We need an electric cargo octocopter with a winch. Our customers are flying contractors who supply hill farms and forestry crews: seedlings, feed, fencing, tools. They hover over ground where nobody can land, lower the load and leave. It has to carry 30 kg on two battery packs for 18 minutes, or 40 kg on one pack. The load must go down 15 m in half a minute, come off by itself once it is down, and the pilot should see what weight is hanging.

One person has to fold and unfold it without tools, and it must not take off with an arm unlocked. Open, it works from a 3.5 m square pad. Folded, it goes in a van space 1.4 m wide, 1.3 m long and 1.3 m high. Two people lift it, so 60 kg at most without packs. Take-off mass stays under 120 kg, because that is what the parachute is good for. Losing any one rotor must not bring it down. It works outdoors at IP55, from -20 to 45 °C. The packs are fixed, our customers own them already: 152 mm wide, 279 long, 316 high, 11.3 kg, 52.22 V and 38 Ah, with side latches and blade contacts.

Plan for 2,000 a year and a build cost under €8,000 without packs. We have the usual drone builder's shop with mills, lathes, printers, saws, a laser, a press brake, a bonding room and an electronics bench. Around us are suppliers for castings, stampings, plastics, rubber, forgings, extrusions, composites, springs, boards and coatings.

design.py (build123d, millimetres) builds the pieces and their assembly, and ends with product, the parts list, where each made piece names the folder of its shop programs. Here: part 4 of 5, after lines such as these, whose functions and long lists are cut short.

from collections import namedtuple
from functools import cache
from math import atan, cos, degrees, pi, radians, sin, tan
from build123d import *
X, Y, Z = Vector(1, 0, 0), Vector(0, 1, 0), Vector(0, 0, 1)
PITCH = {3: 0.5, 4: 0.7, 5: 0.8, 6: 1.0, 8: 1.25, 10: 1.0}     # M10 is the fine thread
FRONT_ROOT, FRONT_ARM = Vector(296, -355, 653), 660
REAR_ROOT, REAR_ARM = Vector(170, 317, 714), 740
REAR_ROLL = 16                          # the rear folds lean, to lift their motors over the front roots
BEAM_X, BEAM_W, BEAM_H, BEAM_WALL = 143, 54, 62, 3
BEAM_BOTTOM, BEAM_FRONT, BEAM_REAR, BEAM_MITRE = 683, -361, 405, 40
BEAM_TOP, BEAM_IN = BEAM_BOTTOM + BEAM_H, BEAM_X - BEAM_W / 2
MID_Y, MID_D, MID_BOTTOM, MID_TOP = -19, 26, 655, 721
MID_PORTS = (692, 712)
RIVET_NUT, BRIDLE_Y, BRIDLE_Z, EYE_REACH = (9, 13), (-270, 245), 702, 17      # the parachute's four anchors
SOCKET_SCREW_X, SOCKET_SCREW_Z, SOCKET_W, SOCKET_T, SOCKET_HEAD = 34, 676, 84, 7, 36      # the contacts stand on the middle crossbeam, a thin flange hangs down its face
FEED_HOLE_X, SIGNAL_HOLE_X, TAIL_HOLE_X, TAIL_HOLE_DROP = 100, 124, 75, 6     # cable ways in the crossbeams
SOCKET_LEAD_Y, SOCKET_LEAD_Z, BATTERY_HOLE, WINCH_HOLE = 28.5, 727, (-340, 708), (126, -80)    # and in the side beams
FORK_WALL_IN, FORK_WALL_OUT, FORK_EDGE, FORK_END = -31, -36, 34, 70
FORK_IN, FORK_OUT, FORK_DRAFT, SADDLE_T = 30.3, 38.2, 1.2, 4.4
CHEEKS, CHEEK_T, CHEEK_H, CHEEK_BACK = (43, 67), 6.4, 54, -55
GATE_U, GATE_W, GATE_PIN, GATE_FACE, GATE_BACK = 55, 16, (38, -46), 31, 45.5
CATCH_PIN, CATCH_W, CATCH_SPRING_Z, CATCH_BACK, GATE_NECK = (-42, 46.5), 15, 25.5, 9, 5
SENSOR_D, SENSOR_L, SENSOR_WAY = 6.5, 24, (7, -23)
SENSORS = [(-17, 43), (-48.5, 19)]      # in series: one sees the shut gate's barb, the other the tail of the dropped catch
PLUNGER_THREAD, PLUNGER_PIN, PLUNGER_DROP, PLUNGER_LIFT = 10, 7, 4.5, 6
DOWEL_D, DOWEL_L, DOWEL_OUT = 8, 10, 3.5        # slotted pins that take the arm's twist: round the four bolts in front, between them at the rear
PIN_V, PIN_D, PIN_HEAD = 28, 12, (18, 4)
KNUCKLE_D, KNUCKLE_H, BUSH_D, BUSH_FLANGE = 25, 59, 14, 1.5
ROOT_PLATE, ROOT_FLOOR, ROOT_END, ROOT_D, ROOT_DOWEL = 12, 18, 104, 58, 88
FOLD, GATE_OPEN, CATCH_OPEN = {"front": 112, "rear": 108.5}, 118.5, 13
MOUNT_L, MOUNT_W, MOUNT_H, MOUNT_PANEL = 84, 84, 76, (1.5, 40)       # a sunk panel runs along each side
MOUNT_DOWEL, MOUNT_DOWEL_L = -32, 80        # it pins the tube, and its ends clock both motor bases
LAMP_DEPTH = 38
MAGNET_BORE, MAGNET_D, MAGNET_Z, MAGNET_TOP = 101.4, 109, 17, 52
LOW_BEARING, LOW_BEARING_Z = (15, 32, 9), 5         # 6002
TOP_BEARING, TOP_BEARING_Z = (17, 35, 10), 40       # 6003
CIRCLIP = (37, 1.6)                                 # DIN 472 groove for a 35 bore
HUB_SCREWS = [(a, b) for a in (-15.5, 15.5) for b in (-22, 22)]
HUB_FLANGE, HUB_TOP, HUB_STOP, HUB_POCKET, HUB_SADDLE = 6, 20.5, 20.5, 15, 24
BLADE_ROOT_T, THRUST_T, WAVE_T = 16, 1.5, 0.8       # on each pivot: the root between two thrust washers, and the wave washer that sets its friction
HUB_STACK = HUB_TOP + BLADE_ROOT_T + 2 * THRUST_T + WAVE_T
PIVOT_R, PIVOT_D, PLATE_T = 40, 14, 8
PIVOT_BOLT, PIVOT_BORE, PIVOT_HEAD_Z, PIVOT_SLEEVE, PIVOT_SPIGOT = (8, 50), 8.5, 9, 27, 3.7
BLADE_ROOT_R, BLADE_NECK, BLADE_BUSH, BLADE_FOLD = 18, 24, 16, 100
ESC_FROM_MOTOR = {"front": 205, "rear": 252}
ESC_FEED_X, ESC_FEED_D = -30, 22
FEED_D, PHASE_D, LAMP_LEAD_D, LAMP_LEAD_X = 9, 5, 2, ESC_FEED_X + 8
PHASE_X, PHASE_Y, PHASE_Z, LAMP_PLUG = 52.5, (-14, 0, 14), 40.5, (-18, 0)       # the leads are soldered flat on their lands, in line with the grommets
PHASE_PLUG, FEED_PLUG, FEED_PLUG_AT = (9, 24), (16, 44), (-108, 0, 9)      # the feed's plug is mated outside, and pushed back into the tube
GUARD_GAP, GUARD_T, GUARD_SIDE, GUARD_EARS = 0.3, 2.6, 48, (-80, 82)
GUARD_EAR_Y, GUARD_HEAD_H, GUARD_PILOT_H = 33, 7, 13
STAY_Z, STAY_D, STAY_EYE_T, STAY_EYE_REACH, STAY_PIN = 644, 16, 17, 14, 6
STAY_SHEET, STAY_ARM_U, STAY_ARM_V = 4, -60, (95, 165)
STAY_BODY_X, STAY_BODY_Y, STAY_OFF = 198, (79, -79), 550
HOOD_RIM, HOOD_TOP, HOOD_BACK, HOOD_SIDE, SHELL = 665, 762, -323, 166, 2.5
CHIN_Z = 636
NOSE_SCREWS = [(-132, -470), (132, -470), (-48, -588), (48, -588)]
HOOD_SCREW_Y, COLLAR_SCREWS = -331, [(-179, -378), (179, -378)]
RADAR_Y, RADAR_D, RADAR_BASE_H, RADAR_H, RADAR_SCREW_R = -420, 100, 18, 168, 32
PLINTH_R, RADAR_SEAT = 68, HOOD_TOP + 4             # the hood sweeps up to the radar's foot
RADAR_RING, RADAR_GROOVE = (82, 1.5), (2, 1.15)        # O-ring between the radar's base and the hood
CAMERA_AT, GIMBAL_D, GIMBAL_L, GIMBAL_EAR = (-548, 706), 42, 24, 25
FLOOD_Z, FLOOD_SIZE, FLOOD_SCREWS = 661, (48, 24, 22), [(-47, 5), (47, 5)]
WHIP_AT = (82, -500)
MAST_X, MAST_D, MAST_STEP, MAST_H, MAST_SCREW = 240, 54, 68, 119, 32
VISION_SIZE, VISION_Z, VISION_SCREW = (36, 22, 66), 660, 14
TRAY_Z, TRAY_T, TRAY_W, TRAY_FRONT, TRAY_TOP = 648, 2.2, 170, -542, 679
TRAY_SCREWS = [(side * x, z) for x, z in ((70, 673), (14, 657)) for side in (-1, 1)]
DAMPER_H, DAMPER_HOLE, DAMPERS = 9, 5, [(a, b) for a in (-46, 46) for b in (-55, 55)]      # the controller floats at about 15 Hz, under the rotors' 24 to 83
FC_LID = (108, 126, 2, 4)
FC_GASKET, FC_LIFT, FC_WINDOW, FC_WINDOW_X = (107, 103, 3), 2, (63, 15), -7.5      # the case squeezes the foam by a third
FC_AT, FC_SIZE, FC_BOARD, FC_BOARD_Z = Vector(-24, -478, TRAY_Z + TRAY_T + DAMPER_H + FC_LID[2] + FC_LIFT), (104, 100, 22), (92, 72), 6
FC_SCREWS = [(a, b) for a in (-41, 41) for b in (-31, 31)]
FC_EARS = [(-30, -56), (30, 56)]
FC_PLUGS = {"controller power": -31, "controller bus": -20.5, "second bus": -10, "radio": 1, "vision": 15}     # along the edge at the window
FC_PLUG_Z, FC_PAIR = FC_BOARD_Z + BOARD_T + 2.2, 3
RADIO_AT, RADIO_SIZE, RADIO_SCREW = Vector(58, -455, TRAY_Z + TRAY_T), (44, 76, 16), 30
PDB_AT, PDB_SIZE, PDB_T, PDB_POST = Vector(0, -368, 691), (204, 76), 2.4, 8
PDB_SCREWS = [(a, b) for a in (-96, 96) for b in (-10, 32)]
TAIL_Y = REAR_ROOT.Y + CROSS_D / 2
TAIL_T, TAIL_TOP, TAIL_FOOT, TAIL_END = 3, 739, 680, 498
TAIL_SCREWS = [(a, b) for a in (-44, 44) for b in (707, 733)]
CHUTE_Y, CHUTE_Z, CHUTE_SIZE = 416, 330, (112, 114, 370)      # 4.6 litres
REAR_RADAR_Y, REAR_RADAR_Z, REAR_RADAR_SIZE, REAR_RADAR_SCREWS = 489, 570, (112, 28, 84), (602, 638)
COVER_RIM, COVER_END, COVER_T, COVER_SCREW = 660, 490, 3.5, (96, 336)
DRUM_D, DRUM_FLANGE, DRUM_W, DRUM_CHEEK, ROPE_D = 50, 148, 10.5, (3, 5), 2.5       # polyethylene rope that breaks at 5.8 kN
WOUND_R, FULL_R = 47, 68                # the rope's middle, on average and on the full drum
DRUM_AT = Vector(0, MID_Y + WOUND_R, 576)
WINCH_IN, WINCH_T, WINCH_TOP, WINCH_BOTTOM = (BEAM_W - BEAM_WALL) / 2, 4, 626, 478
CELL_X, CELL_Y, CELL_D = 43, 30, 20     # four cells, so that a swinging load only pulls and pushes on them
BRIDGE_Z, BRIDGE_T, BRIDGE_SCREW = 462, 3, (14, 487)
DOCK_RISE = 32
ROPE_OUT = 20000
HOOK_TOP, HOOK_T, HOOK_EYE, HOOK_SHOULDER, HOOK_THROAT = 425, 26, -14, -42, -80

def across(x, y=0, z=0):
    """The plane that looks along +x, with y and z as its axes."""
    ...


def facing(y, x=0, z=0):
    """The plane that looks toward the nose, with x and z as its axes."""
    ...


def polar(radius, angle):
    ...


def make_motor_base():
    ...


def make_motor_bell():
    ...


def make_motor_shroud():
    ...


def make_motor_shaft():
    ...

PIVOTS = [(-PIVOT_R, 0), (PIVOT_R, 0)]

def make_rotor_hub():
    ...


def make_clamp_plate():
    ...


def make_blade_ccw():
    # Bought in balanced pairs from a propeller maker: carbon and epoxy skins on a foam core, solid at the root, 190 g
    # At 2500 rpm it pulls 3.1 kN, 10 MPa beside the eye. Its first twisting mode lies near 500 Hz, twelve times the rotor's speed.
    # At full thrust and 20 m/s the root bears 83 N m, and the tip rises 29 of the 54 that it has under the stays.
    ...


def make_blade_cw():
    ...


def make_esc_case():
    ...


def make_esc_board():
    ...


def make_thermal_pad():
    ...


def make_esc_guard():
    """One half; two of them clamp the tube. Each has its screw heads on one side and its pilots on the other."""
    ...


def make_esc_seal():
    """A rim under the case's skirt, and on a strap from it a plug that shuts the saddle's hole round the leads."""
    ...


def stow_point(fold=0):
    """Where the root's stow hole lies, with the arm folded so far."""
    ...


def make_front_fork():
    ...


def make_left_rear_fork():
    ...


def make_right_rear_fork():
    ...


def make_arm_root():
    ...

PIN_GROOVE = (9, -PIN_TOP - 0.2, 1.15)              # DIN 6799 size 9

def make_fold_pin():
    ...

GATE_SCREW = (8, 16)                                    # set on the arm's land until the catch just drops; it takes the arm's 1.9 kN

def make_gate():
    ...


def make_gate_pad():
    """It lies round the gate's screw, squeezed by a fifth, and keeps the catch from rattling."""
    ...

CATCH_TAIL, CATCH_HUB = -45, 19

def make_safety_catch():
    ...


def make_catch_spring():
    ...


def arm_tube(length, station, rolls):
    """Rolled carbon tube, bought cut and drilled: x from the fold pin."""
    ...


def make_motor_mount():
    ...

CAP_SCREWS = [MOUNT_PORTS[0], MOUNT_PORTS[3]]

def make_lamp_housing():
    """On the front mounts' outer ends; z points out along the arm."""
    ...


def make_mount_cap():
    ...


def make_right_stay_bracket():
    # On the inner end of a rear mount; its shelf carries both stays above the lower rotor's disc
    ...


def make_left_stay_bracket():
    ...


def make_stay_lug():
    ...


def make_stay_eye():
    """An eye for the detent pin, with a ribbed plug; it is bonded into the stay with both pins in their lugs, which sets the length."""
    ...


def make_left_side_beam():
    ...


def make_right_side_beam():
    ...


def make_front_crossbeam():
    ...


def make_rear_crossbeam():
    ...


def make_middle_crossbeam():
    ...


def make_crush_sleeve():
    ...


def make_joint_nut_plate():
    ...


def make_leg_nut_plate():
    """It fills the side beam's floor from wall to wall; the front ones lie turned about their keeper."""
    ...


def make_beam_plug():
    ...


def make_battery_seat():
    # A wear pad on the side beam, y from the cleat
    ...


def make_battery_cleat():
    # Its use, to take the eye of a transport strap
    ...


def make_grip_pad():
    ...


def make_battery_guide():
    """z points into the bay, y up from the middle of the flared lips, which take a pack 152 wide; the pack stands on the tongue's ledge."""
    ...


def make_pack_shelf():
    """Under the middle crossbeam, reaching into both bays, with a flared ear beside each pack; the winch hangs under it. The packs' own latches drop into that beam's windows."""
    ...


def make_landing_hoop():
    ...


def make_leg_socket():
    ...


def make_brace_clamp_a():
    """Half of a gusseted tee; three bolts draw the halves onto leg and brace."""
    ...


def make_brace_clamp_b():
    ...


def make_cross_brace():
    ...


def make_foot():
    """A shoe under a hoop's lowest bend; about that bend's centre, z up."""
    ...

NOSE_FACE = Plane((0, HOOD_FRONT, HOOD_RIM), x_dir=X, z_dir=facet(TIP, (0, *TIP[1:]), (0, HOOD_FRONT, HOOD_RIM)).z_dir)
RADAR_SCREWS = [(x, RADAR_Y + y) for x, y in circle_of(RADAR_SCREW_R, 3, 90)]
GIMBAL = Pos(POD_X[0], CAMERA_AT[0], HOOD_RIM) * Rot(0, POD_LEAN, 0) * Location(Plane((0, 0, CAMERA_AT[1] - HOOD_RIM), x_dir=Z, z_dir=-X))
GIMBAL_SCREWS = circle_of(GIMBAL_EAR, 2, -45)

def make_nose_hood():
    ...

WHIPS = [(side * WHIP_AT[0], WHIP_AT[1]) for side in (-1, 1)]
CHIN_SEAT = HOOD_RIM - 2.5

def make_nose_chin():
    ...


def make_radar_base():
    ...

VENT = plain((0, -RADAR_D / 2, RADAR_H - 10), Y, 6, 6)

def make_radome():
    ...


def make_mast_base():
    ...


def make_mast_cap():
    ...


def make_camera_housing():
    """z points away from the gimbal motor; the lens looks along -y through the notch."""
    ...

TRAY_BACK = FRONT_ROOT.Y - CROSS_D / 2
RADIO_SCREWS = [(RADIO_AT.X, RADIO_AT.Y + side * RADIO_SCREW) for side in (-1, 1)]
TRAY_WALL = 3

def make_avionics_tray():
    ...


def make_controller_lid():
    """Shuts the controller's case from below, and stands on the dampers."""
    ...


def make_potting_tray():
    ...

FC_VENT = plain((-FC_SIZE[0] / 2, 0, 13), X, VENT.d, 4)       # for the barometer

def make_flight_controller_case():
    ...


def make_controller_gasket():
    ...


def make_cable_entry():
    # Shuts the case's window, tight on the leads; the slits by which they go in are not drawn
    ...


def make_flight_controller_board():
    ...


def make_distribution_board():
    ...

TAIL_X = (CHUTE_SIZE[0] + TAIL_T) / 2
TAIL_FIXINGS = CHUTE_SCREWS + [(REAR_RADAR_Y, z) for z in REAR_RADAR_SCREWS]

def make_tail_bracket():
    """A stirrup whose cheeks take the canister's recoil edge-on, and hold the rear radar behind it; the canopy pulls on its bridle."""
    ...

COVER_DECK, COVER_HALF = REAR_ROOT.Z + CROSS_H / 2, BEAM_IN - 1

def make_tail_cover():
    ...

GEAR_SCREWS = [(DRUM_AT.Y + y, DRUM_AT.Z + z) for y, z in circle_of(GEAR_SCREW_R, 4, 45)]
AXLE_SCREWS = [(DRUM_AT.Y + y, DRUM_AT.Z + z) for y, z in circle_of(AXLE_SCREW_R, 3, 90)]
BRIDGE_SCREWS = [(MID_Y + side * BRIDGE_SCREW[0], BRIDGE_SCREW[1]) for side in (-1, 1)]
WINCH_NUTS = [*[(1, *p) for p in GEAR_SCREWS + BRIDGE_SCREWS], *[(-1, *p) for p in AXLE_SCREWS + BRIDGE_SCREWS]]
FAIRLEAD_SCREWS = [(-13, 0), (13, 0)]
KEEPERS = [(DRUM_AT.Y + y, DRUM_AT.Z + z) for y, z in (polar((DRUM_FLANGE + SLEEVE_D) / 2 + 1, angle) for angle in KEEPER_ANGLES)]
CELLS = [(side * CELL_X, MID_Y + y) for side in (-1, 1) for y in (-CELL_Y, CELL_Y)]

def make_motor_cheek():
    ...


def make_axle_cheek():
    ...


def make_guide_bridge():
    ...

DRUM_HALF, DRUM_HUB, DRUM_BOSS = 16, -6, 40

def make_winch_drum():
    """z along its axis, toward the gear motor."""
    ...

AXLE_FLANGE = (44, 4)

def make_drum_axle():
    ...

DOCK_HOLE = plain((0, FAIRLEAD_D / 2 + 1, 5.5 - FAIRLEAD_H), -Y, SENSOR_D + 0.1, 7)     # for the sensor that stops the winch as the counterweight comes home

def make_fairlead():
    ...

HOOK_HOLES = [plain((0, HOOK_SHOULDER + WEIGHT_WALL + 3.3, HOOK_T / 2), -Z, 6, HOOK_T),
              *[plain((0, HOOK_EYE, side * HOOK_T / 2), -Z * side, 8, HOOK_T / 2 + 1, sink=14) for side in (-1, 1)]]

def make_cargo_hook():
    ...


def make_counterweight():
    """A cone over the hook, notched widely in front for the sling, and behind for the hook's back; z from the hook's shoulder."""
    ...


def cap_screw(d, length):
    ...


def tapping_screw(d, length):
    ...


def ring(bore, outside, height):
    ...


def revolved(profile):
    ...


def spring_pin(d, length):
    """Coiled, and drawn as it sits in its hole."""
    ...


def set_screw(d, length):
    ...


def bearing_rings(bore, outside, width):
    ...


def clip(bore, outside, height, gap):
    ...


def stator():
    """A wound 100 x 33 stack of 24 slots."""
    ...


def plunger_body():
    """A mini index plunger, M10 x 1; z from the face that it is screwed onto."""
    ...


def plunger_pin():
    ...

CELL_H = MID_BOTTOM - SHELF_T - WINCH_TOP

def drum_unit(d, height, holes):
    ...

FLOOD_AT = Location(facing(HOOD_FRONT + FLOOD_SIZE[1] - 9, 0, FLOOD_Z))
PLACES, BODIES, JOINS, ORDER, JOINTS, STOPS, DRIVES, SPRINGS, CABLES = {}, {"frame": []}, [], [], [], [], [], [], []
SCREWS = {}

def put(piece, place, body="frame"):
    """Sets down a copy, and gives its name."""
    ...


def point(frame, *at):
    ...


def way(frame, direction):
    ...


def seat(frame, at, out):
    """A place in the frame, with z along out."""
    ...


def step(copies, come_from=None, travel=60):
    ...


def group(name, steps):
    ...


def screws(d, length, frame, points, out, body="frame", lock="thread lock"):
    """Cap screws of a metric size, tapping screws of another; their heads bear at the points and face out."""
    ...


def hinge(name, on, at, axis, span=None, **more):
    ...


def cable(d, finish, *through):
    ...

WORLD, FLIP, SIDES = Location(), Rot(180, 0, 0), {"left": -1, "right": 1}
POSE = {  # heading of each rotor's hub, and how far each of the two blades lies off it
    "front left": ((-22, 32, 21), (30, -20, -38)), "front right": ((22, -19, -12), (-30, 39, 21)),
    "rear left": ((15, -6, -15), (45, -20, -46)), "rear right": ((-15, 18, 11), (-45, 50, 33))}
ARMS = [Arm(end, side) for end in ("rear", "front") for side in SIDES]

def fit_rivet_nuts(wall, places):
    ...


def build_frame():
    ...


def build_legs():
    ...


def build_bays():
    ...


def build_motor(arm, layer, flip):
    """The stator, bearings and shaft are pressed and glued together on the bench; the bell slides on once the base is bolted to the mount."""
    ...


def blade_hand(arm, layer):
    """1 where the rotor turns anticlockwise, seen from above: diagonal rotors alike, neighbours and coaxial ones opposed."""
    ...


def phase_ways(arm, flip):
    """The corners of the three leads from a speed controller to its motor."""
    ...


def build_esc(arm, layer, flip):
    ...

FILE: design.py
def build_arm(arm):
    body, out, pin_way, arm.hubs = arm.body, way(arm.pin, X), way(arm.fork, Z), {}
    arm.tube, arm.root, mount = put(f"{arm.end.title()} arm tube", arm.pin, body), put("Arm root", arm.fork, body), put("Motor mount", arm.tip, body)
    bushes = [put("Fold bush", seat(arm.fork, (0, PIN_V, s * KNUCKLE_H / 2), Z * s), body) for s in (-1, 1)]
    dowels = put("Root dowel", arm.fork * Pos(ROOT_DOWEL, 0, -27.5), body), put("Mount dowel", arm.tip * Pos(MOUNT_DOWEL, 0, -MOUNT_DOWEL_L / 2), body)
    JOINS.extend([[arm.root, arm.tube, "glue"], [mount, arm.tube, "glue"], [dowels[0], arm.root, "press"], [dowels[1], mount, "press"], *[[b, arm.root, "press"] for b in bushes]])
    plugs = [put("Feed plug", seat(arm.esc * flip, FEED_PLUG_AT, X), body) for flip in (WORLD, FLIP)]
    steps = [step(arm.tube), step(plugs, out, 450), step(arm.root, -out, 100), step(mount, out, 100), step(dowels[0], pin_way, 70), step(dowels[1], Z, 90),
             step(bushes[0], -pin_way, 20), step(bushes[1], pin_way, 20)]
    end = arm.tip * Location(across(MOUNT_L / 2))
    if arm.end == "front":
        housing, lamp = put("Lamp housing", end, body), put("Navigation lamp", end * Pos(0, 12, LAMP_DEPTH - 5.5), body)
        JOINS.append([lamp, housing, "glue"])
        steps += [step(group(arm.name + " lamp", [step(housing), step(lamp, -out, 40)]), out, 20)]
    else:
        bracket = put(f"{arm.name.split()[1].title()} stay bracket", arm.tip, body)
        steps += [step(bracket, way(arm.fork, Y), 40), screws(5, 16, arm.tip, [(-MOUNT_L / 2 - STAY_SHEET, 35 * arm.hand, z) for z in (-27, 27)], -X, body),
                  step(put("Mount cap", end, body), out, 20)]
    steps.append(screws(5, 12, end * Pos(0, 0, 2.5), CAP_SCREWS, Z, body))
    layers = (("upper", WORLD), ("lower", FLIP))
    steps += [build_esc(arm, *layer) for layer in layers]
    steps += [screws(4.2, 19, arm.esc * flip, [(x, GUARD_EAR_Y, GUARD_HEAD_H) for x in GUARD_EARS], Z, body) for _, flip in layers]
    for layer in layers:
        steps += build_motor(arm, *layer)
        steps.append(step([put("Phase plug", Plane((a + b) / 2, z_dir=b - a), body) for _, a, b, _ in phase_ways(arm, layer[1])], way(arm.tip, Y), 80))
    ORDER.append(step(group(body, steps), way(arm.fork, Y), 110))
    build_fold(arm)

def build_fold(arm):
    gate_body, catch_body, out, up = arm.name + " gate", arm.name + " catch", way(arm.pin, X), way(arm.gate, Y)
    upright = seat(arm.fork, (0, PIN_V, 0), Z * arm.hand)
    e_clip = upright * Pos(0, 0, PIN_GROOVE[1] - PIN_GROOVE[2] + 0.025)
    gate, catch = put("Gate", arm.gate, gate_body), put("Safety catch", arm.gate, catch_body)
    pad = put("Gate pad", arm.gate * Location(Plane((GATE_FACE, 0, 0), x_dir=Y, z_dir=-X)), gate_body)
    screw = put("Gate screw, nylon patch", seat(arm.gate, (ROOT_D / 2 + 0.1 + GATE_SCREW[1], 0, 0), X), gate_body)
    spring = put("Catch spring", seat(arm.gate, (CATCH_TAIL, CATCH_SPRING_Z, 0), X), catch_body)
    pins = [put(piece, arm.gate * Pos(*at, -15)) for piece, at in (("Gate pin", GATE_PIN), ("Catch pin", CATCH_PIN))]
    JOINS.extend([[pad, gate, "glue"], *[[p, arm.fork_copy, "press"] for p in pins]])
    ORDER.extend([step(put("Fold pin", upright), up, 95), step(put("E-clip", e_clip), way(e_clip, -X), 20),
                  step(group(gate_body, [step(gate), step(screw, way(arm.gate, X), 22), step(pad, way(arm.gate, -X), 10)]), way(arm.gate, X), 90), step(pins[0], out, 40),
                  step(group(catch_body, [step(catch), step(spring, way(arm.gate, X), 15)]), up, 50), step(pins[1], out, 40)])
    stow, plunger = seat(arm.fork, (*stow_point(FOLD[arm.end]), FORK_OUT * arm.hand), Z * arm.hand), arm.name + " plunger"
    ORDER.append(step([put("Stow plunger", stow), put("Stow plunger pin", stow, plunger)], up, 25))
    JOINTS.append({"name": plunger, "type": "slide", "on": "frame", "moves": plunger, "at": tuple(stow.position), "axis": tuple(up), "range": [0, PLUNGER_LIFT]})
    hinge(catch_body, "frame", point(arm.gate, *CATCH_PIN), way(arm.gate, Z), [0, CATCH_OPEN])
    hinge(gate_body, "frame", point(arm.gate, *GATE_PIN), way(arm.gate, -Z), [0, GATE_OPEN], after={catch_body: CATCH_OPEN}, holds_by=[catch, gate])
    # On each side the rear arm is folded first, as a folded front motor would bar its way.
    # The pad only preloads the open arm, whose load goes through the gate's screw. The sprung plunger drops into the folded root and holds 45 N m.
    first = [a for a in ARMS if a.side == arm.side and (a is arm or a.end == "rear")]
    after = {joint: angle for a in first for joint, angle in ready_to_fold(a).items()} | {a.body: FOLD[a.end] for a in first if a is not arm}
    hinge(arm.body, "frame", point(arm.fork, 0, PIN_V), way(arm.fork, Z), [0, FOLD[arm.end]], after=after, holds_by=[pad, arm.root])
    STOPS.extend([{"joint": arm.body, "at": FOLD[arm.end], "between": [arm.root, arm.fork_copy]}, {"joint": gate_body, "at": GATE_OPEN, "between": [gate, arm.fork_copy]},
                  *[{"joint": catch_body, "at": angle, "between": [catch, arm.fork_copy]} for angle in (0, CATCH_OPEN)]])
    SPRINGS.append({"copy": spring, "from": [catch_body, tuple(point(arm.gate, CATCH_TAIL, CATCH_SPRING_Z))], "to": ["frame", tuple(point(arm.gate, FORK_WALL_OUT, CATCH_SPRING_Z))]})


STOW = {"front": (17, 6), "rear": (6, -6)}          # how far the folded upper and lower blades lie outboard of their arm
STOW_FOLD = 90.5                                    # each pair lies side by side, one's trailing edge under the other's nose


def ready_to_fold(arm):
    """Blades laid together along the arm, catch pressed, gate open and plunger lifted."""
    pose = {}
    for layer, (heading, *lags), splay in zip(("upper", "lower"), POSE[arm.name], STOW[arm.end]):
        turn = (arm.heading + 180 + arm.hand * splay - 90 - heading + 180) % 360 - 180
        pose[f"{arm.name} {layer} rotor"] = turn * blade_hand(arm, layer)
        pose |= {f"{arm.name} {layer} blade {k + 1}": way_round * STOW_FOLD - lag for k, (way_round, lag) in enumerate(zip((1, -1), lags))}
    return pose | {arm.name + " catch": CATCH_OPEN, arm.name + " gate": GATE_OPEN, arm.name + " plunger": PLUNGER_LIFT}


def build_blades(arm, layer):
    """A propeller is built and balanced on the bench. Each bolt and lock nut clamps hub, sleeve and plate at full torque; the blade swings on the sleeve."""
    hub_at, rotor, (heading, *lags) = arm.hubs[layer], f"{arm.name} {layer} rotor", POSE[arm.name][layer == "lower"]
    up, hub, blades, both = way(hub_at, Z), put("Rotor hub", hub_at, rotor), [], lambda piece, z: [put(piece, hub_at * Pos(x, y, z), rotor) for x, y in PIVOTS[::-1]]
    sleeves, waves = both("Pivot sleeve", HUB_TOP - PIVOT_SPIGOT), both("Blade wave washer", HUB_STACK - WAVE_T)
    under, over = both("Blade washer", HUB_TOP), both("Blade washer", HUB_STACK - WAVE_T - THRUST_T)
    for k, (x, lag) in enumerate(zip((PIVOT_R, -PIVOT_R), lags)):
        body, centre = f"{arm.name} {layer} blade {k + 1}", point(hub_at, x, 0, HUB_TOP + THRUST_T + BLADE_ROOT_T / 2)
        place = Pos(centre) * Rot(0, 0, heading + 180 * k + lag)
        blade, bush = put("Blade CCW" if blade_hand(arm, layer) > 0 else "Blade CW", place, body), put("Blade bush", place * Pos(0, 0, 0.5 - BLADE_ROOT_T / 2), body)
        blades.append(step(group(body, [step(blade), step(bush, up, 20)]), up, 30))
        JOINS.append([bush, blade, "press"])
        hinge(body, rotor, centre, Z, [-BLADE_FOLD - lag, BLADE_FOLD - lag], holds_by=[over[k], blade])
        STOPS.extend({"joint": body, "at": s * BLADE_FOLD - lag, "between": [blade, hub]} for s in (-1, 1))
    propeller = group(f"{arm.name} {layer} propeller", [
        step(hub), step(sleeves, up, 10), step(under, up, 30), *blades, step(over, up, 10), step(waves, up, 10), step(put("Clamp plate", hub_at * Pos(0, 0, HUB_STACK), rotor), up, 10),
        screws(*PIVOT_BOLT, hub_at * Pos(0, 0, PIVOT_HEAD_Z), PIVOTS, -Z, rotor, "for a lock nut"), step(both("Blade lock nut", HUB_STACK + PLATE_T), up, 15)])
    ORDER.extend([step(propeller, up, 25), screws(5, 16, hub_at * Pos(0, 0, HUB_FLANGE), HUB_SCREWS, Z, rotor)])


def stay_ends(arm, k):
    inner = Vector(arm.side * STAY_BODY_X, MID_Y + STAY_BODY_Y[k], STAY_Z)
    return inner, point(arm.tip, STAY_ARM_U, arm.hand * STAY_ARM_V[k], STAY_Z - REAR_ROOT.Z)


def stay_length(k):
    inner, outer = stay_ends(ARMS[0], k)
    return (outer - inner).length - 2 * STAY_EYE_REACH


def build_stays(arm):
    """Ball detent pins keep each stay in its two lugs; it is pulled off before the arm folds."""
    for k, size in enumerate(("Short", "Long")):
        body, (inner, outer) = f"{arm.name} {size.lower()} stay", stay_ends(arm, k)
        ends = [Location(Plane(a, x_dir=b - a, z_dir=Z)) for a, b in ((inner, outer), (outer, inner))]
        tube = put(f"{size} stay tube", ends[0] * Location(across(STAY_EYE_REACH)), body)
        eyes, pins = [put("Stay eye", e, body) for e in ends], [put("Detent pin", e * Pos(0, 0, STAY_EYE_T / 2), body) for e in ends]
        JOINS.extend([*[[e, tube, "glue"] for e in eyes], *[[p, e, "glue"] for p, e in zip(pins, eyes)]])
        ORDER.append(step(group(body, [step(tube), *[step(eye, way(e, -X), 35) for eye, e in zip(eyes, ends)], step(pins, Z, 35)]), Z, 20))
        # The stay is not loose in flight: the pins' balls, which are not drawn, hold it in until it is pulled
        JOINTS.append({"name": body, "type": "slide", "on": "frame", "moves": body, "at": tuple(inner), "axis": (0, 0, 1), "range": [0, STAY_OFF], "loose": True})


def build_avionics():
    tray, case, under = put("Avionics tray", WORLD), Pos(FC_AT), Pos(FC_AT - Z * (FC_LIFT + FC_LID[2]))
    shell, entry = put("Flight controller case", case), put("Cable entry", case * Location(facing(FC_SIZE[1] / 2 + 0.3, FC_WINDOW_X, FC_WINDOW[1] / 2)))
    vent, gasket, lid = put("Vent plug", seat(case, FC_VENT.at + X * 0.25, -X)), put("Controller gasket", case * Pos(0, 0, -FC_LIFT)), put("Controller lid", under)
    dampers = [put("Controller damper", under * Pos(x, y, -DAMPER_H)) for x, y in DAMPERS]
    JOINS.extend([[entry, shell, "glue"], [vent, shell, "press"], [gasket, lid, "glue"], *[[copy, plate, "press"] for copy in dampers for plate in (tray, lid)]])
    # The leads are plugged in from below, and the slit entry goes over them, before the lid is shut
    controller = group("flight controller", [step(shell), step(vent, -X, 10), step(put("Flight controller board", case * Pos(0, 0, FC_BOARD_Z)), -Z, 20),
                                             screws(3, 8, case * Pos(0, 0, FC_BOARD_Z), FC_SCREWS, -Z), step(entry, -Z, 20),
                                             step(group("controller lid", [step(lid), step(gasket, Z, 10)]), -Z, 10), screws(3, 8, under, FC_EARS, -Z)])
    ORDER.append(step(group("avionics", [step(tray), step(put("Radio module", Pos(RADIO_AT)), Z, 40), screws(3, 8, Pos(0, 0, TRAY_Z), RADIO_SCREWS, -Z)]), -Y, 40))
    ORDER.extend([screws(4.2, 9.5, WORLD, [(x, TRAY_BACK - TRAY_WALL, z) for x, z in TRAY_SCREWS], -Y), step(dampers, Z, 15), step(controller, Z, 40)])
    pot = Pos(PDB_AT - Z * PDB_POST)
    basin, resin = put("Potting tray", pot), put("Potting", pot)
    JOINS.append([resin, basin, "glue"])
    ORDER.extend([step(basin, Z, 70), step(put("Distribution board", Pos(PDB_AT)), Z, 70), screws(2.9, 16, Pos(PDB_AT + Z * PDB_T), PDB_SCREWS, Z), {"put": [resin], "in_place": "poured"}])
    for s in SIDES.values():
        mast = Pos(s * MAST_X, FRONT_ROOT.Y, BEAM_BOTTOM)
        base, cap, antenna = put("Mast base", mast), put("Mast cap", mast), put("RTK antenna", mast * Pos(0, 0, MAST_H - 2 - 44))
        JOINS.extend([[cap, base, "glue"], [antenna, cap, "glue"]])
        ORDER.extend([step(base, Z, 20), screws(3.5, 9.5, mast, [(x, 0, SHELL) for x in (-MAST_SCREW, MAST_SCREW)], Z),
                      step(group(f"mast {s + 2}", [step(cap), step(antenna, -Z, 70)]), Z, 20)])
        eye = Location(facing(TRAY_BACK, s * MAST_X, VISION_Z))
        ORDER.extend([step(put("Vision module", eye), -Y, 20), screws(2.9, 9.5, eye, [(x, -5, 4) for x in (-VISION_SCREW, VISION_SCREW)], Z)])


def build_nose():
    radar, gimbal, head, side = Pos(0, RADAR_Y, RADAR_SEAT), GIMBAL * Rot(0, 0, -45), GIMBAL * Pos(0, 0, GIMBAL_L), way(GIMBAL, Z)
    hood, base, dome, vent = put("Nose hood", WORLD), put("Radar base", radar), put("Radome", radar), put("Vent plug", seat(radar, VENT.at + Y * 1.2, -Y))
    motor = [put("Gimbal stator", gimbal), put("Gimbal rotor", head * Pos(0, 0, -4), "camera tilt")]
    camera, housing = put("Pilot camera", head, "camera tilt"), put("Camera housing", head, "camera tilt")
    JOINS.extend([[dome, base, "glue"], [vent, dome, "press"], [camera, motor[1], "glue"], [housing, motor[1], "glue"]])
    ORDER.append(step(group("hood", [step(hood), step(put("Radar seal", radar * Pos(0, 0, RADAR_GROOVE[1] / 2)), Z, 10), step(base, Z, 10),
                                     step(put("Front radar", radar * Pos(0, 0, SHELL)), Z, 40), screws(4, 12, Pos(0, 0, RADAR_SEAT - SHELL), RADAR_SCREWS, -Z, lock="nylon patch"),
                                     step(dome, Z, 170), step(vent, -Y, 15), step(motor, side, 20), screws(3, 10, GIMBAL * Pos(0, 0, 2), GIMBAL_SCREWS, Z, lock="for a lock nut"),
                                     step([put("Gimbal nut", seat(GIMBAL, (x, y, -SHELL), -Z)) for x, y in GIMBAL_SCREWS], -side, 8),
                                     step(camera, side, 20), step(housing, side, 35)]), Z, 100))
    ORDER.append(screws(3.5, 9.5, WORLD, [(s * BEAM_X, HOOD_SCREW_Y, BEAM_TOP + SHELL) for s in (-1, 1)] + [(x, y, BEAM_BOTTOM + SHELL) for x, y in COLLAR_SCREWS], Z))
    chin, lamp = put("Nose chin", WORLD), put("Floodlight", FLOOD_AT)
    JOINS.append([lamp, chin, "glue"])
    ORDER.append(step(group("chin", [step(chin), step(lamp, Z, 30), step([put("Whip antenna", Pos(x, y, CHIN_Z)) for x, y in WHIPS], -Z, 15),
                                     step([put("Antenna nut", Pos(x, y, CHIN_Z + SHELL)) for x, y in WHIPS], Z, 15)]), -Z, 45))
    ORDER.extend([screws(2.9, 9.5, Pos(0, 0, CHIN_SEAT), NOSE_SCREWS, -Z), screws(3, 8, Location(NOSE_FACE), FLOOD_SCREWS, Z, lock="nylon patch")])
    hinge("camera tilt", "frame", GIMBAL.position, -side, [-15, 90])
    DRIVES.append({"joint": "camera tilt", "by": motor, "rated": 0.05, "peak": 0.1, "speed": 90, "brake": False})


def build_tail():
    fit_rivet_nuts("Rear crossbeam-1", [seat(WORLD, (x, TAIL_Y, z), Y) for x, z in TAIL_SCREWS])
    ORDER.extend([step(put("Tail bracket", WORLD), Y, 20), screws(6, 16, WORLD, [(x, TAIL_Y + TAIL_T, z) for x, z in TAIL_SCREWS], Y),
                  step(put("Parachute", Pos(0, CHUTE_Y, CHUTE_Z)), Y, 150), step(put("Rear radar", Pos(0, REAR_RADAR_Y, REAR_RADAR_Z)), Y, 40),
                  *[screws(5, 12, WORLD, [(s * (TAIL_X + TAIL_T / 2), y, z) for y, z in TAIL_FIXINGS], X * s) for s in (-1, 1)],
                  step(put("Tail cover", WORLD), Z, 100), screws(3.5, 9.5, WORLD, [(s * COVER_SCREW[0], COVER_SCREW[1], COVER_DECK + COVER_T) for s in (-1, 1)], Z)])


def build_winch():
    axis, out = Location(across(*DRUM_AT)), WINCH_IN + WINCH_T
    cheeks, drum = {-1: put("Axle cheek", WORLD), 1: put("Motor cheek", WORLD)}, put("Winch drum", axis, "winch")
    bearing = [put(f"Drum bearing {part} ring", axis * Pos(0, 0, -DRUM_HALF), body) for part, body in (("inner", "frame"), ("outer", "winch"))]
    drive = [put("Winch gear motor", axis * Pos(0, 0, out)), put("Winch gear motor shaft", axis, "winch")]
    axle, exit_at = put("Drum axle", axis * Pos(0, 0, -out)), Pos(0, MID_Y, BRIDGE_Z)
    clinch = {s: [put("Clinch nut", seat(WORLD, (s * WINCH_IN, y, z), -X * s)) for side, y, z in WINCH_NUTS if side == s] for s in (-1, 1)}
    JOINS.extend([[bearing[1], drum, "press"], *[[n, cheeks[s], "press"] for s in cheeks for n in clinch[s]]])
    spool = group("drum", [step(drum), step(bearing, -X, 15)])
    fairlead, eyelet = put("Fairlead", exit_at), put("Rope eyelet", exit_at * Pos(0, 0, -2))
    dock = put("Dock sensor", seat(exit_at, DOCK_HOLE.at + Y * (SENSOR_L - 5), -Y))
    JOINS.extend([[eyelet, fairlead, "glue"], [dock, fairlead, "glue"]])
    guide = group("guide", [step(put("Guide bridge", WORLD)), step(fairlead, -Z, 10), step(eyelet, Z, 10), step(dock, Y, 10), step(put("Rope cutter", exit_at * Pos(0, 0, BRIDGE_T)), Z, 40),
                            screws(3, 12, exit_at * Pos(0, 0, -3), FAIRLEAD_SCREWS, -Z)])
    on_cheek = lambda s, points, over: screws(4, 10, WORLD, [(s * (out + over), y, z) for y, z in points], X * s)
    side = {s: group(f"cheek {s + 2}", [step(cheeks[s]), step(clinch[s], -X * s, 8), step([put("Load cell", Pos(x, y, WINCH_TOP)) for x, y in CELLS if x * s > 0], Z, 10),
                                        screws(5, 12, Pos(0, 0, WINCH_TOP - WINCH_T), [p for p in CELLS if p[0] * s > 0], -Z)]) for s in (-1, 1)}
    ORDER.append(step(group("winch", [
        step(side[1]), step(drive, X, 45), on_cheek(1, GEAR_SCREWS, 4), step(spool, -X, 30), step([put("Crush sleeve", across(-WINCH_IN, y, z)) for y, z in KEEPERS], -X, 10),
        step(side[-1], -X, 10), screws(6, 70, WORLD, [(out, y, z) for y, z in KEEPERS], X), step([put("Keeper nut", seat(WORLD, (-out, y, z), -X)) for y, z in KEEPERS], -X, 15),
        step(axle, -X, 25), on_cheek(-1, AXLE_SCREWS, AXLE_FLANGE[1]), step(guide, -Z, 30), on_cheek(1, BRIDGE_SCREWS, BRIDGE_T), on_cheek(-1, BRIDGE_SCREWS, BRIDGE_T)]), -Z, 30))
    ORDER.append(step([put("Cell screw, thread lock", Pos(x, y, MID_BOTTOM - 0.05)) for x, y in CELLS], Z, 20))
    hang = Location(across(0, MID_Y, HOOK_TOP))
    hook, pin = put("Cargo hook", hang, "hook"), put("Hook pin", hang * Pos(0, HOOK_HOLES[0].at.Y, -20), "hook")
    JOINS.append([pin, hook, "press"])
    ORDER.append(step(group("hook", [step(hook), step(put("Counterweight", Pos(0, MID_Y, HOOK_TOP + HOOK_SHOULDER), "hook"), Z, 100), step(pin, X, 45)]), -Z, 30))
    hinge("winch", "frame", DRUM_AT, X, [round(-DOCK_RISE / ROPE_PER_DEGREE), round(ROPE_OUT / ROPE_PER_DEGREE)])
    JOINTS.append({"name": "rope", "type": "cord", "on": "frame", "moves": "hook", "at": (0, MID_Y, BRIDGE_Z), "axis": (0, 0, -1), "range": [-DOCK_RISE, ROPE_OUT]})
    DRIVES.append({"joint": "winch", "by": drive, "rated": 27, "peak": 50, "speed": 960, "brake": True})       # 500 W at 4000 rpm, through 25:1 at 90%
    cable(ROPE_D, "grey plastic", ("frame", DRUM_AT + (0, *polar(FULL_R, 190)), (0, *polar(1, 280))), ("frame", (0, MID_Y, BRIDGE_Z), -Z), ("hook", (0, MID_Y, HOOK_TOP), -Z))


ROPE_PER_DEGREE = radians(WOUND_R)      # on average, 0.8 m/s; the full drum gives 1.1 m/s and asks 27 N m


# Harness

BOARD_TOP = PDB_AT.Z + PDB_T
TERMINAL_PITCH = 16                                 # a two-hole lug, which can't turn
BATTERY_STUDS = [(46, 30), (78, 18)]                # on the distribution board, right side: twin terminals for plus, then for minus
FEED_STUDS = {"rear": [(83, 5), (83, -7)], "front": [(83, -19), (83, -31)]}     # the middle of each controller's pair of soldered cores
BUS_PLUG = (49.5, 1)                                # the plug of a feed's four signal cores: its x, and how far behind the feed it stands
STUD_H, PLUG_H = 9, 7
HUB_PLUGS = {"controller power": (-23, -30), "controller bus": (-10, -30), "second bus": (-2, -19), "front radar": (6, -30), "floodlight": (22, -30), "camera": (-35, -30), "winch": (36, 8),
             "rear radar": (23, 20), "parachute": (-26, 20), "rear right": (26, 31), "rear left": (-26, 31), "front right": (35, -30), "front left": (-38, -19),
             "right pack": (16.5, 31), "left pack": (-16.5, 31)}


def lead(d, finish, corners, moving=None, *more):
    """A cable along straight runs with round bends; the further corners ride on the moving body."""
    points, bodies = [Vector(p) for p in (*corners, *more)], ["frame"] * len(corners) + [moving] * len(more)
    runs = [b - a for a, b in zip(points, points[1:])]
    wants = [0, *(3.3 * d * tan(radians(a.get_angle(b)) / 2) + 0.5 for a, b in zip(runs, runs[1:])), 0]
    room = [min(1, 0.98 * run.length / (wants[k] + wants[k + 1] or 1)) for k, run in enumerate(runs)]
    through = [(bodies[0], points[0], runs[0])]
    for k in range(1, len(runs)):
        back = wants[k] * min(room[k - 1], room[k])
        through += [(bodies[k], points[k] + runs[j].normalized() * (back * s), runs[j]) for j, s in ((k - 1, -1), (k, 1))]
    cable(d, finish, *through, (bodies[-1], points[-1], runs[-1]))


def on_board(x, y, z):
    return Vector(PDB_AT.X + x, PDB_AT.Y + y, BOARD_TOP + z)


def from_plug(name, rise):
    """Out of a plug of the distribution board and up."""
    return [on_board(*HUB_PLUGS[name], PLUG_H), on_board(*HUB_PLUGS[name], PLUG_H + rise)]


def to_controller(name, reach, x=0):
    mouth = Vector(FC_AT.X + FC_PLUGS[name] + x, FC_AT.Y + FC_BOARD[1] / 2, FC_AT.Z + FC_PLUG_Z)
    return [mouth + Y * reach, mouth]


def lay_arm(arm):
    s, body, front, root = arm.side, arm.body, arm.end == "front", point(arm.flange, 0, 0, 0)
    for k, (flip, up) in enumerate(((WORLD, 1), (FLIP, -1))):
        x, y = FEED_STUDS[arm.end][k]
        if front:
            lane = FEED_HOLE_X + 4.6 * up
            start = [on_board(s * x, y, STUD_H + 4), (s * (x + lane) / 2 + s * 4 * up, TRAY_BACK - 36, BOARD_TOP + STUD_H + 10 + 4 * up), (s * lane, TRAY_BACK - 34, FRONT_ROOT.Z),
                     (s * lane, FRONT_ROOT.Y + 5 - 5 * up, FRONT_ROOT.Z), (s * 200, FRONT_ROOT.Y - 5 * up, FRONT_ROOT.Z + 5.5 * up), root + (-s * 20, 0, 4.7 * up), root + (s * 16, 0, 4.7 * up)]
        else:
            lane = BEAM_IN + 14 + 10 * k
            start = [on_board(s * x, y, STUD_H + 3), on_board(s * (x + 10), y - 8 - 3 * k, 18 + 8 * k), (s * lane, PDB_AT.Y - 12 - 5 * k, 716 + 7 * k), (s * lane, -290, 722), (s * lane, -200, 722),
                     (s * lane, -60, sum(MID_PORTS) / 2), (s * lane, 60, sum(MID_PORTS) / 2), (s * lane, 220, 720), (s * lane, root.Y + 4.7 * up, 718), root + (s * 16, 4.7 * up, 0)]
        lead(2.5, "black rubber", [*(on_board(s * BUS_PLUG[0], y + BUS_PLUG[1], z) for z in (PLUG_H, PLUG_H + 9)), start[0] - X * s * FEED_D / 2])
        w, esc = 5.5 * up * arm.hand, arm.esc * flip
        slack = [point(arm.fork, ROOT_DOWEL + 58 + 46 * n, v * up, w) for n, v in enumerate((22, -29, 29, -20))]      # folding draws this out
        lead(FEED_D, "black rubber", start, body, point(arm.fork, ROOT_FLOOR + 10, 0, w), point(arm.fork, ROOT_DOWEL - 25, 8.5 * up, w),
             point(arm.fork, ROOT_DOWEL + 25, 8.5 * up, w), *slack, *[point(esc, Vector(FEED_PLUG_AT) + X * x) for x in (-36, 36)], point(esc, ESC_FEED_X, 0, 0), point(esc, ESC_FEED_X, 0, PHASE_Z))
        for corners in phase_ways(arm, flip):
            lead(PHASE_D, "#a9abae rubber", [], body, *corners)
    if front:
        lead(LAMP_LEAD_D, "black rubber", [], body, point(arm.esc, *LAMP_PLUG, PHASE_Z + 3), point(arm.esc, LAMP_LEAD_X, 0, 34), point(arm.esc, LAMP_LEAD_X, 0, 12),
             point(arm.tip, MOUNT_DOWEL - 20, 8, 12), point(arm.tip, 0, 8, 12), point(arm.tip, MOUNT_L / 2 + 10, 0, 12), point(arm.tip, MOUNT_L / 2 + LAMP_DEPTH - 5.5, 0, 12))
    beside, tail = -Y * 8 if front else Z * 8, CHEEKS[0] + CHEEK_T / 2 - SENSOR_L
    sensor = [root + beside - X * s * 12, root + beside + X * s * 14]
    sensor += [point(arm.fork, u, v, w * arm.hand) for u, v, w in ((*SENSOR_WAY, 14), (*SENSOR_WAY, SENSORS[0][1] + 4), (tail, *SENSORS[0]))]
    lead(2.5, "black rubber", [point(arm.fork, u, v, w * arm.hand) for u, v, w in ((tail, *SENSORS[0]), (tail - 10, -28, 44), (tail - 14, -44, 40), (tail - 12, *SENSORS[1]), (tail, *SENSORS[1]))])
    if front:
        lead(2.5, "black rubber", [*from_plug(arm.name, 26), (s * (SIGNAL_HOLE_X - 10), TRAY_BACK - 10, BOARD_TOP + 33), (s * SIGNAL_HOLE_X, TRAY_BACK - 16, 690),
                                   *through_signal_hole(s, 3, 0, -9), *sensor])
    else:
        lead(2.5, "black rubber", [*along_beam(arm.name, s, 738), (s * (BEAM_X + 12), 250, 724), (s * (BEAM_X + 7), REAR_ROOT.Y - 24, 721), (s * (BEAM_X + 7), REAR_ROOT.Y, 722), *sensor[1:]])


def through_signal_hole(s, dx, dz, lane):
    x, z = s * (SIGNAL_HOLE_X + dx), FRONT_ROOT.Z + dz
    return [(x, TRAY_BACK - 14, z), (x, FRONT_ROOT.Y + lane, z)]


def along_beam(name, s, z):
    """From a plug into a side beam's open front end, and back along its outer wall."""
    outer = s * (BEAM_X + 20)
    return [*from_plug(name, 30), (s * 105, PDB_AT.Y + 4, z - 4), (outer - s * 6, PDB_AT.Y + 12, z - 5), (outer, -300, z), (outer, 160, z)]


def lay_cables():
    for arm in ARMS:
        lay_arm(arm)
    for s in SIDES.values():
        y, socket = MID_Y - s * SOCKET_LEAD_Y, MID_Y - s * 10
        for k, colour in enumerate(("red", "black")):
            x, stud_y = BATTERY_STUDS[k]
            lane, way_in, z = s * (BEAM_X + 7 + 11.3 * k), BATTERY_HOLE[0] - 5.55 * (2 * k - 1), SOCKET_LEAD_Z + 5.6 * (2 * k - 1)
            lead(11, colour + " rubber", [on_board(s * x, stud_y, BATTERY_HOLE[1] - BOARD_TOP), (s * 100, way_in, BATTERY_HOLE[1]), (lane, way_in, BATTERY_HOLE[1]), (lane, -230, BATTERY_HOLE[1]), (s * (BEAM_X + 10), -110, z + 2),
                                         (s * (BEAM_X + 10), y, z + 2), (s * 104, y, z), (s * 72, socket, z + 7), (s * SOCKET_W / 2, socket, z + 7)])
        lead(3, "black rubber", [*along_beam("right pack" if s > 0 else "left pack", s, 728)[:-1], (s * (BEAM_X + 20), -160, 728), (s * (BEAM_X - 5), y - 8.5, SOCKET_LEAD_Z), (s * 100, y - 8.5, SOCKET_LEAD_Z),
                                 (s * 92, y - 4, 750), (s * 76, socket, 750), (s * SOCKET_W / 2, socket, 750)])
        mast, radio = Vector(s * MAST_X, FRONT_ROOT.Y, 0), RADIO_AT + Vector(s * 10, RADIO_SIZE[1] / 2, 11)
        lead(2.5, "black rubber", [mast + Z * (BEAM_BOTTOM + MAST_H - 46), mast + Z * 666, (s * 160, FRONT_ROOT.Y, 666), *through_signal_hole(s, 0, 3, 0)[::-1],
                                   (s * 98, TRAY_BACK - 14, 682), (radio.X + (8 if s > 0 else -24), TRAY_BACK - 14, 682), radio + Y * 16, radio])
        eye = Vector(s * MAST_X, TRAY_BACK + 5, VISION_Z - 5)
        lead(3, "black rubber", [eye, eye + Y * 11, *through_signal_hole(s, -2.6, -1, -16)[::-1], (s * 108, TRAY_BACK - 42, 668), (s * 86, TRAY_BACK - 24, 681),
                                 (FC_AT.X + FC_PLUGS["vision"] + s * 22, TRAY_BACK - 12, 679), *to_controller("vision", 32, s * FC_PAIR)])
        whip = Vector(s * WHIP_AT[0], WHIP_AT[1], CHIN_Z + 8)
        under = [whip + (12, 30, -1), (70, whip.Y + 30, whip.Z - 1)] if s < 0 else []
        lead(2, "black rubber", [whip, *under, (TRAY_W / 2 + 9 - s, whip.Y + 31 - 3 * s, whip.Z), (TRAY_W / 2 + 9 - s, whip.Y + 31 - 3 * s, whip.Z + 18), (TRAY_W / 2 + 2, whip.Y - 21 + 3 * s, whip.Z + 18),
                                 (RADIO_AT.X + s * 8, whip.Y - 21 + 3 * s, whip.Z + 18), RADIO_AT + (s * 8, -RADIO_SIZE[1] / 2, 10)])
    for name, rise in (("controller power", 15), ("controller bus", 15), ("second bus", 22)):
        x = FC_AT.X + FC_PLUGS[name]
        lead(4, "black rubber", [*from_plug(name, rise), (x, TRAY_BACK - 28, BOARD_TOP + PLUG_H + rise), *to_controller(name, 28)])
    radio = RADIO_AT + Vector(0, RADIO_SIZE[1] / 2, 5)
    lead(3, "black rubber", [radio, radio + Y * 22, *to_controller("radio", 44)])
    lead(5, "black rubber", [*from_plug("front radar", 14), (0, RADAR_Y, HOOD_TOP - 16), (0, RADAR_Y, RADAR_SEAT + SHELL)])
    lead(3, "black rubber", [*from_plug("floodlight", 12), (22, -440, 706), (0, -550, 702), (0, -575, FLOOD_Z), FLOOD_AT.position])
    lead(3, "black rubber", [*from_plug("camera", 24), (-80, -470, 712), point(GIMBAL, 0, 0, -16)], "camera tilt", point(GIMBAL, 0, 0, GIMBAL_L))
    video = RADIO_AT + Vector(-14, -RADIO_SIZE[1] / 2, 5)
    lead(2, "black rubber", [video, video - Y * 14, video + (0, -14, 46), (-80, -485, 704), point(GIMBAL, -2.6, 0, -14)], "camera tilt", point(GIMBAL, -2.6, 0, GIMBAL_L))
    for s in SIDES.values():                        # the parachute's bridle: four legs, cut to meet over the centre of mass
        for k, y in enumerate(BRIDLE_Y):
            x, top, front = s * (BEAM_IN - 4 - 13 * k), COVER_DECK + COVER_T + 2.5, CHUTE_Y - CHUTE_SIZE[1] / 2 + 8
            lead(4, "#b4b6b9 plastic", [(s * (40 - 10 * k), front, CHUTE_Z + CHUTE_SIZE[2]), (s * (40 - 10 * k), front, top), (x - s * 24, REAR_ROOT.Y - 2, top), (x, REAR_ROOT.Y - 42, top), (x, y + 10, top),
                                        (s * (BEAM_IN - EYE_REACH), y, BRIDLE_Z + 14)])
    for name, s, d, end in (("rear radar", 1, 4, [(75, 440, 560), (40, REAR_RADAR_Y, 540), (40, REAR_RADAR_Y, REAR_RADAR_Z)]), ("parachute", -1, 3, [(-80, CHUTE_Y, 570), (-CHUTE_SIZE[0] / 2, CHUTE_Y, 570)])):
        x, z = s * TAIL_HOLE_X, REAR_ROOT.Z - TAIL_HOLE_DROP
        lead(d, "black rubber", [*along_beam(name, s, 733), (s * (BEAM_IN + 14), 235, 733), (s * (BEAM_IN + 7), 280, 722), (s * (BEAM_IN + 9), REAR_ROOT.Y + 3, 716), (x, REAR_ROOT.Y, z),
                                 (x, TAIL_Y + 18, z), (x, TAIL_Y + 18, 660), *end])
    driver = DRUM_AT + X * (WINCH_IN + WINCH_T + 121)
    lead(6, "black rubber", [*from_plug("winch", 28), (108, PDB_AT.Y - 2, 734), (BEAM_IN + 12, PDB_AT.Y + 22, 733), (BEAM_IN + 7, -290, 735), (WINCH_HOLE[0], -140, 735), (*WINCH_HOLE, 730), (*WINCH_HOLE, 650),
                             driver + Z * 60, driver + Z * 25])
    for x, y in CELLS:
        z, lane = WINCH_TOP + CELL_H / 2, MID_Y + (y - MID_Y + x / 4) / 6
        towards = 1 if y < MID_Y else -1
        lead(2.5, "black rubber", [(x, y + towards * CELL_D / 2, z), (x, lane, z), (80, lane, z), driver + (-20, lane - MID_Y, 50), driver + (-20, lane - MID_Y, 27)])
    dock = Vector(0, MID_Y, BRIDGE_Z) + DOCK_HOLE.at + Y * (SENSOR_L - 5)
    lead(2.5, "black rubber", [dock, dock + Y * 14, dock + (45, 14, 50), driver + (-30, 0, -70), driver + (-30, 0, -29)])
    cutter = Vector(0, MID_Y + 11, BRIDGE_Z + BRIDGE_T + 6)
    lead(2.5, "black rubber", [cutter, cutter + Y * 30, (90, cutter.Y + 30, cutter.Z), driver + (-20, 0, -55), driver + (-20, 0, -29)])


if __name__ == "__main__":
    build_frame()
    build_legs()
    build_bays()
    build_winch()
    build_avionics()
    build_nose()
    build_tail()
    for arm in ARMS:
        build_arm(arm)
    for arm in ARMS[:2]:
        build_stays(arm)
    for arm in ARMS:
        build_blades(arm, "upper")
        build_blades(arm, "lower")
    lay_cables()

    def copies(piece, shape=None):
        if piece in SCREWS:
            shape = (cap_screw if SCREWS[piece][0] in PITCH else tapping_screw)(*SCREWS[piece])
        return [place * shape for place in PLACES[piece]]

    assembly = Compound(children=[
        *copies("Left side beam", make_left_side_beam()),  # Left side beam
        *copies("Right side beam", make_right_side_beam()),  # Right side beam
        *copies("Front crossbeam", make_front_crossbeam()),  # Front crossbeam
        *copies("Rear crossbeam", make_rear_crossbeam()),  # Rear crossbeam
        *copies("Middle crossbeam", make_middle_crossbeam()),  # Middle crossbeam
        *copies("Crush sleeve", make_crush_sleeve()),  # Crush sleeve
        *copies("Joint nut plate", make_joint_nut_plate()),  # Joint nut plate
        *copies("Leg nut plate", make_leg_nut_plate()),  # Leg nut plate
        *copies("Beam plug", make_beam_plug()),  # Beam plug
        *copies("Battery seat", make_battery_seat()),  # Battery seat
        *copies("Battery cleat", make_battery_cleat()),  # Battery cleat
        *copies("Grip pad", make_grip_pad()),  # Grip pad

        *copies("Battery guide", make_battery_guide()),  # Battery guide
        *copies("Pack shelf", make_pack_shelf()),  # Pack shelf
        *copies("Front fork", make_front_fork()),  # Front fork
        *copies("Left rear fork", make_left_rear_fork()),  # Left rear fork
        *copies("Right rear fork", make_right_rear_fork()),  # Right rear fork
        *copies("Arm root", make_arm_root()),  # Arm root
        *copies("Fold pin", make_fold_pin()),  # Fold pin
        *copies("Gate", make_gate()),  # Gate
        *copies("Gate pad", make_gate_pad()),  # Gate pad
        *copies("Safety catch", make_safety_catch()),  # Safety catch
        *copies("Catch spring", make_catch_spring()),  # Catch spring
        *copies("Motor mount", make_motor_mount()),  # Motor mount
        *copies("Lamp housing", make_lamp_housing()),  # Lamp housing
        *copies("Mount cap", make_mount_cap()),  # Mount cap
        *copies("Motor base", make_motor_base()),  # Motor base
        *copies("Motor bell", make_motor_bell()),  # Motor bell
        *copies("Motor shroud", make_motor_shroud()),  # Motor shroud
        *copies("Motor shaft", make_motor_shaft()),  # Motor shaft
        *copies("Rotor hub", make_rotor_hub()),  # Rotor hub
        *copies("Clamp plate", make_clamp_plate()),  # Clamp plate
        *copies("Blade CCW", make_blade_ccw()),  # Blade CCW
        *copies("Blade CW", make_blade_cw()),  # Blade CW
        *copies("ESC case", make_esc_case()),  # ESC case
        *copies("ESC board", make_esc_board()),  # ESC board
        *copies("Thermal pad", make_thermal_pad()),  # Thermal pad
        *copies("ESC guard", make_esc_guard()),  # ESC guard
        *copies("ESC seal", make_esc_seal()),  # ESC seal
        *copies("Left stay bracket", make_left_stay_bracket()),  # Left stay bracket
        *copies("Right stay bracket", make_right_stay_bracket()),  # Right stay bracket
        *copies("Stay lug", make_stay_lug()),  # Stay lug
        *copies("Stay eye", make_stay_eye()),  # Stay eye
        *copies("Leg socket", make_leg_socket()),  # Leg socket
        *copies("Landing hoop", make_landing_hoop()),  # Landing hoop
        *copies("Cross brace", make_cross_brace()),  # Cross brace
        *copies("Brace clamp A", make_brace_clamp_a()),  # Brace clamp A
        *copies("Brace clamp B", make_brace_clamp_b()),  # Brace clamp B
        *copies("Foot", make_foot()),  # Foot
        *copies("Nose hood", make_nose_hood()),  # Nose hood
        *copies("Nose chin", make_nose_chin()),  # Nose chin
        *copies("Radar base", make_radar_base()),  # Radar base
        *copies("Radome", make_radome()),  # Radome
        *copies("Mast base", make_mast_base()),  # Mast base
        *copies("Mast cap", make_mast_cap()),  # Mast cap
        *copies("Camera housing", make_camera_housing()),  # Camera housing
        *copies("Avionics tray", make_avionics_tray()),  # Avionics tray
        *copies("Flight controller case", make_flight_controller_case()),  # Flight controller case
        *copies("Controller gasket", make_controller_gasket()),  # Controller gasket
        *copies("Controller lid", make_controller_lid()),  # Controller lid
        *copies("Potting tray", make_potting_tray()),  # Potting tray
        *copies("Cable entry", make_cable_entry()),  # Cable entry
        *copies("Flight controller board", make_flight_controller_board()),  # Flight controller board
        *copies("Distribution board", make_distribution_board()),  # Distribution board
        *copies("Tail bracket", make_tail_bracket()),  # Tail bracket
        *copies("Tail cover", make_tail_cover()),  # Tail cover
        *copies("Motor cheek", make_motor_cheek()),  # Motor cheek
        *copies("Axle cheek", make_axle_cheek()),  # Axle cheek
        *copies("Guide bridge", make_guide_bridge()),  # Guide bridge
        *copies("Winch drum", make_winch_drum()),  # Winch drum
        *copies("Drum axle", make_drum_axle()),  # Drum axle
        *copies("Fairlead", make_fairlead()),  # Fairlead
        *copies("Cargo hook", make_cargo_hook()),  # Cargo hook
        *copies("Counterweight", make_counterweight()),  # Counterweight
        *copies("Front arm tube", arm_tube(FRONT_ARM, ESC_FROM_MOTOR["front"], [0])),  # Front arm tube
        *copies("Rear arm tube", arm_tube(REAR_ARM, ESC_FROM_MOTOR["rear"], [REAR_ROLL, -REAR_ROLL])),  # Rear arm tube
        *copies("Short stay tube", ring(STAY_D - 2, STAY_D, stay_length(0))),  # Short stay tube
        *copies("Long stay tube", ring(STAY_D - 2, STAY_D, stay_length(1))),  # Long stay tube
        *copies("Detent pin", revolved([(0, -25), (2.4, -25), (STAY_PIN / 2, -24), (STAY_PIN / 2, 0), (5.5, 0), (5.5, 4), (0, 5)])),  # Detent pin
        *copies("Fold bush", revolved([(PIN_D / 2 + 0.02, -15), (BUSH_D / 2 - 0.4, -15), (BUSH_D / 2 + 0.02, -14.4), (BUSH_D / 2 + 0.02, 0), (10, 0), (10, BUSH_FLANGE), (PIN_D / 2 + 0.02, BUSH_FLANGE)])),  # Fold bush
        *copies("E-clip", clip(PIN_GROOVE[0], 18.5, 1.1, 7.6)),  # E-clip
        *copies("Gate pin", spring_pin(6, 30)),  # Gate pin
        *copies("Catch pin", spring_pin(4, 30)),  # Catch pin
        *copies("Root dowel", spring_pin(5, 55)),  # Root dowel
        *copies("Mount dowel", spring_pin(6, MOUNT_DOWEL_L)),  # Mount dowel
        *copies("Hook pin", spring_pin(6, 40)),  # Hook pin
        *copies("Gate screw, nylon patch", set_screw(*GATE_SCREW)),  # Gate screw, nylon patch
        *copies("Lock sensor", drum_unit(SENSOR_D, SENSOR_L, [])),  # Lock sensor
        *copies("Stow plunger", plunger_body()),  # Stow plunger
        *copies("Stow plunger pin", plunger_pin()),  # Stow plunger pin
        *copies("Fork dowel", ring(6.5, DOWEL_D + 0.08, DOWEL_L)),  # Fork dowel
        *copies("Navigation lamp", revolved([(0, 0), (2.9, 0), (2.9, 1), (2.5, 1), (2.5, 6.1), (1.6, 8), (0, 8.6)])),  # Navigation lamp
        *copies("Motor stator", stator()),  # Motor stator
        *copies("Motor magnet ring", ring(MAGNET_BORE, MAGNET_D, MAGNET_TOP - MAGNET_Z)),  # Motor magnet ring
        *copies("Small bearing inner ring", bearing_rings(*LOW_BEARING)[0]),  # Small bearing inner ring
        *copies("Small bearing outer ring", bearing_rings(*LOW_BEARING)[1]),  # Small bearing outer ring
        *copies("Large bearing inner ring", bearing_rings(*TOP_BEARING)[0]),  # Large bearing inner ring
        *copies("Large bearing outer ring", bearing_rings(*TOP_BEARING)[1]),  # Large bearing outer ring
        *copies("Preload washer", ring(26.5, 31.5, 1)),  # Preload washer
        *copies("Circlip", clip(31, CIRCLIP[0], 1.5, 6)),  # Circlip
        *copies("Shaft washer", ring(8.4, 24, 2)),  # Shaft washer
        *copies("Blade washer", ring(PIVOT_D + 0.2, 26, THRUST_T)),  # Blade washer
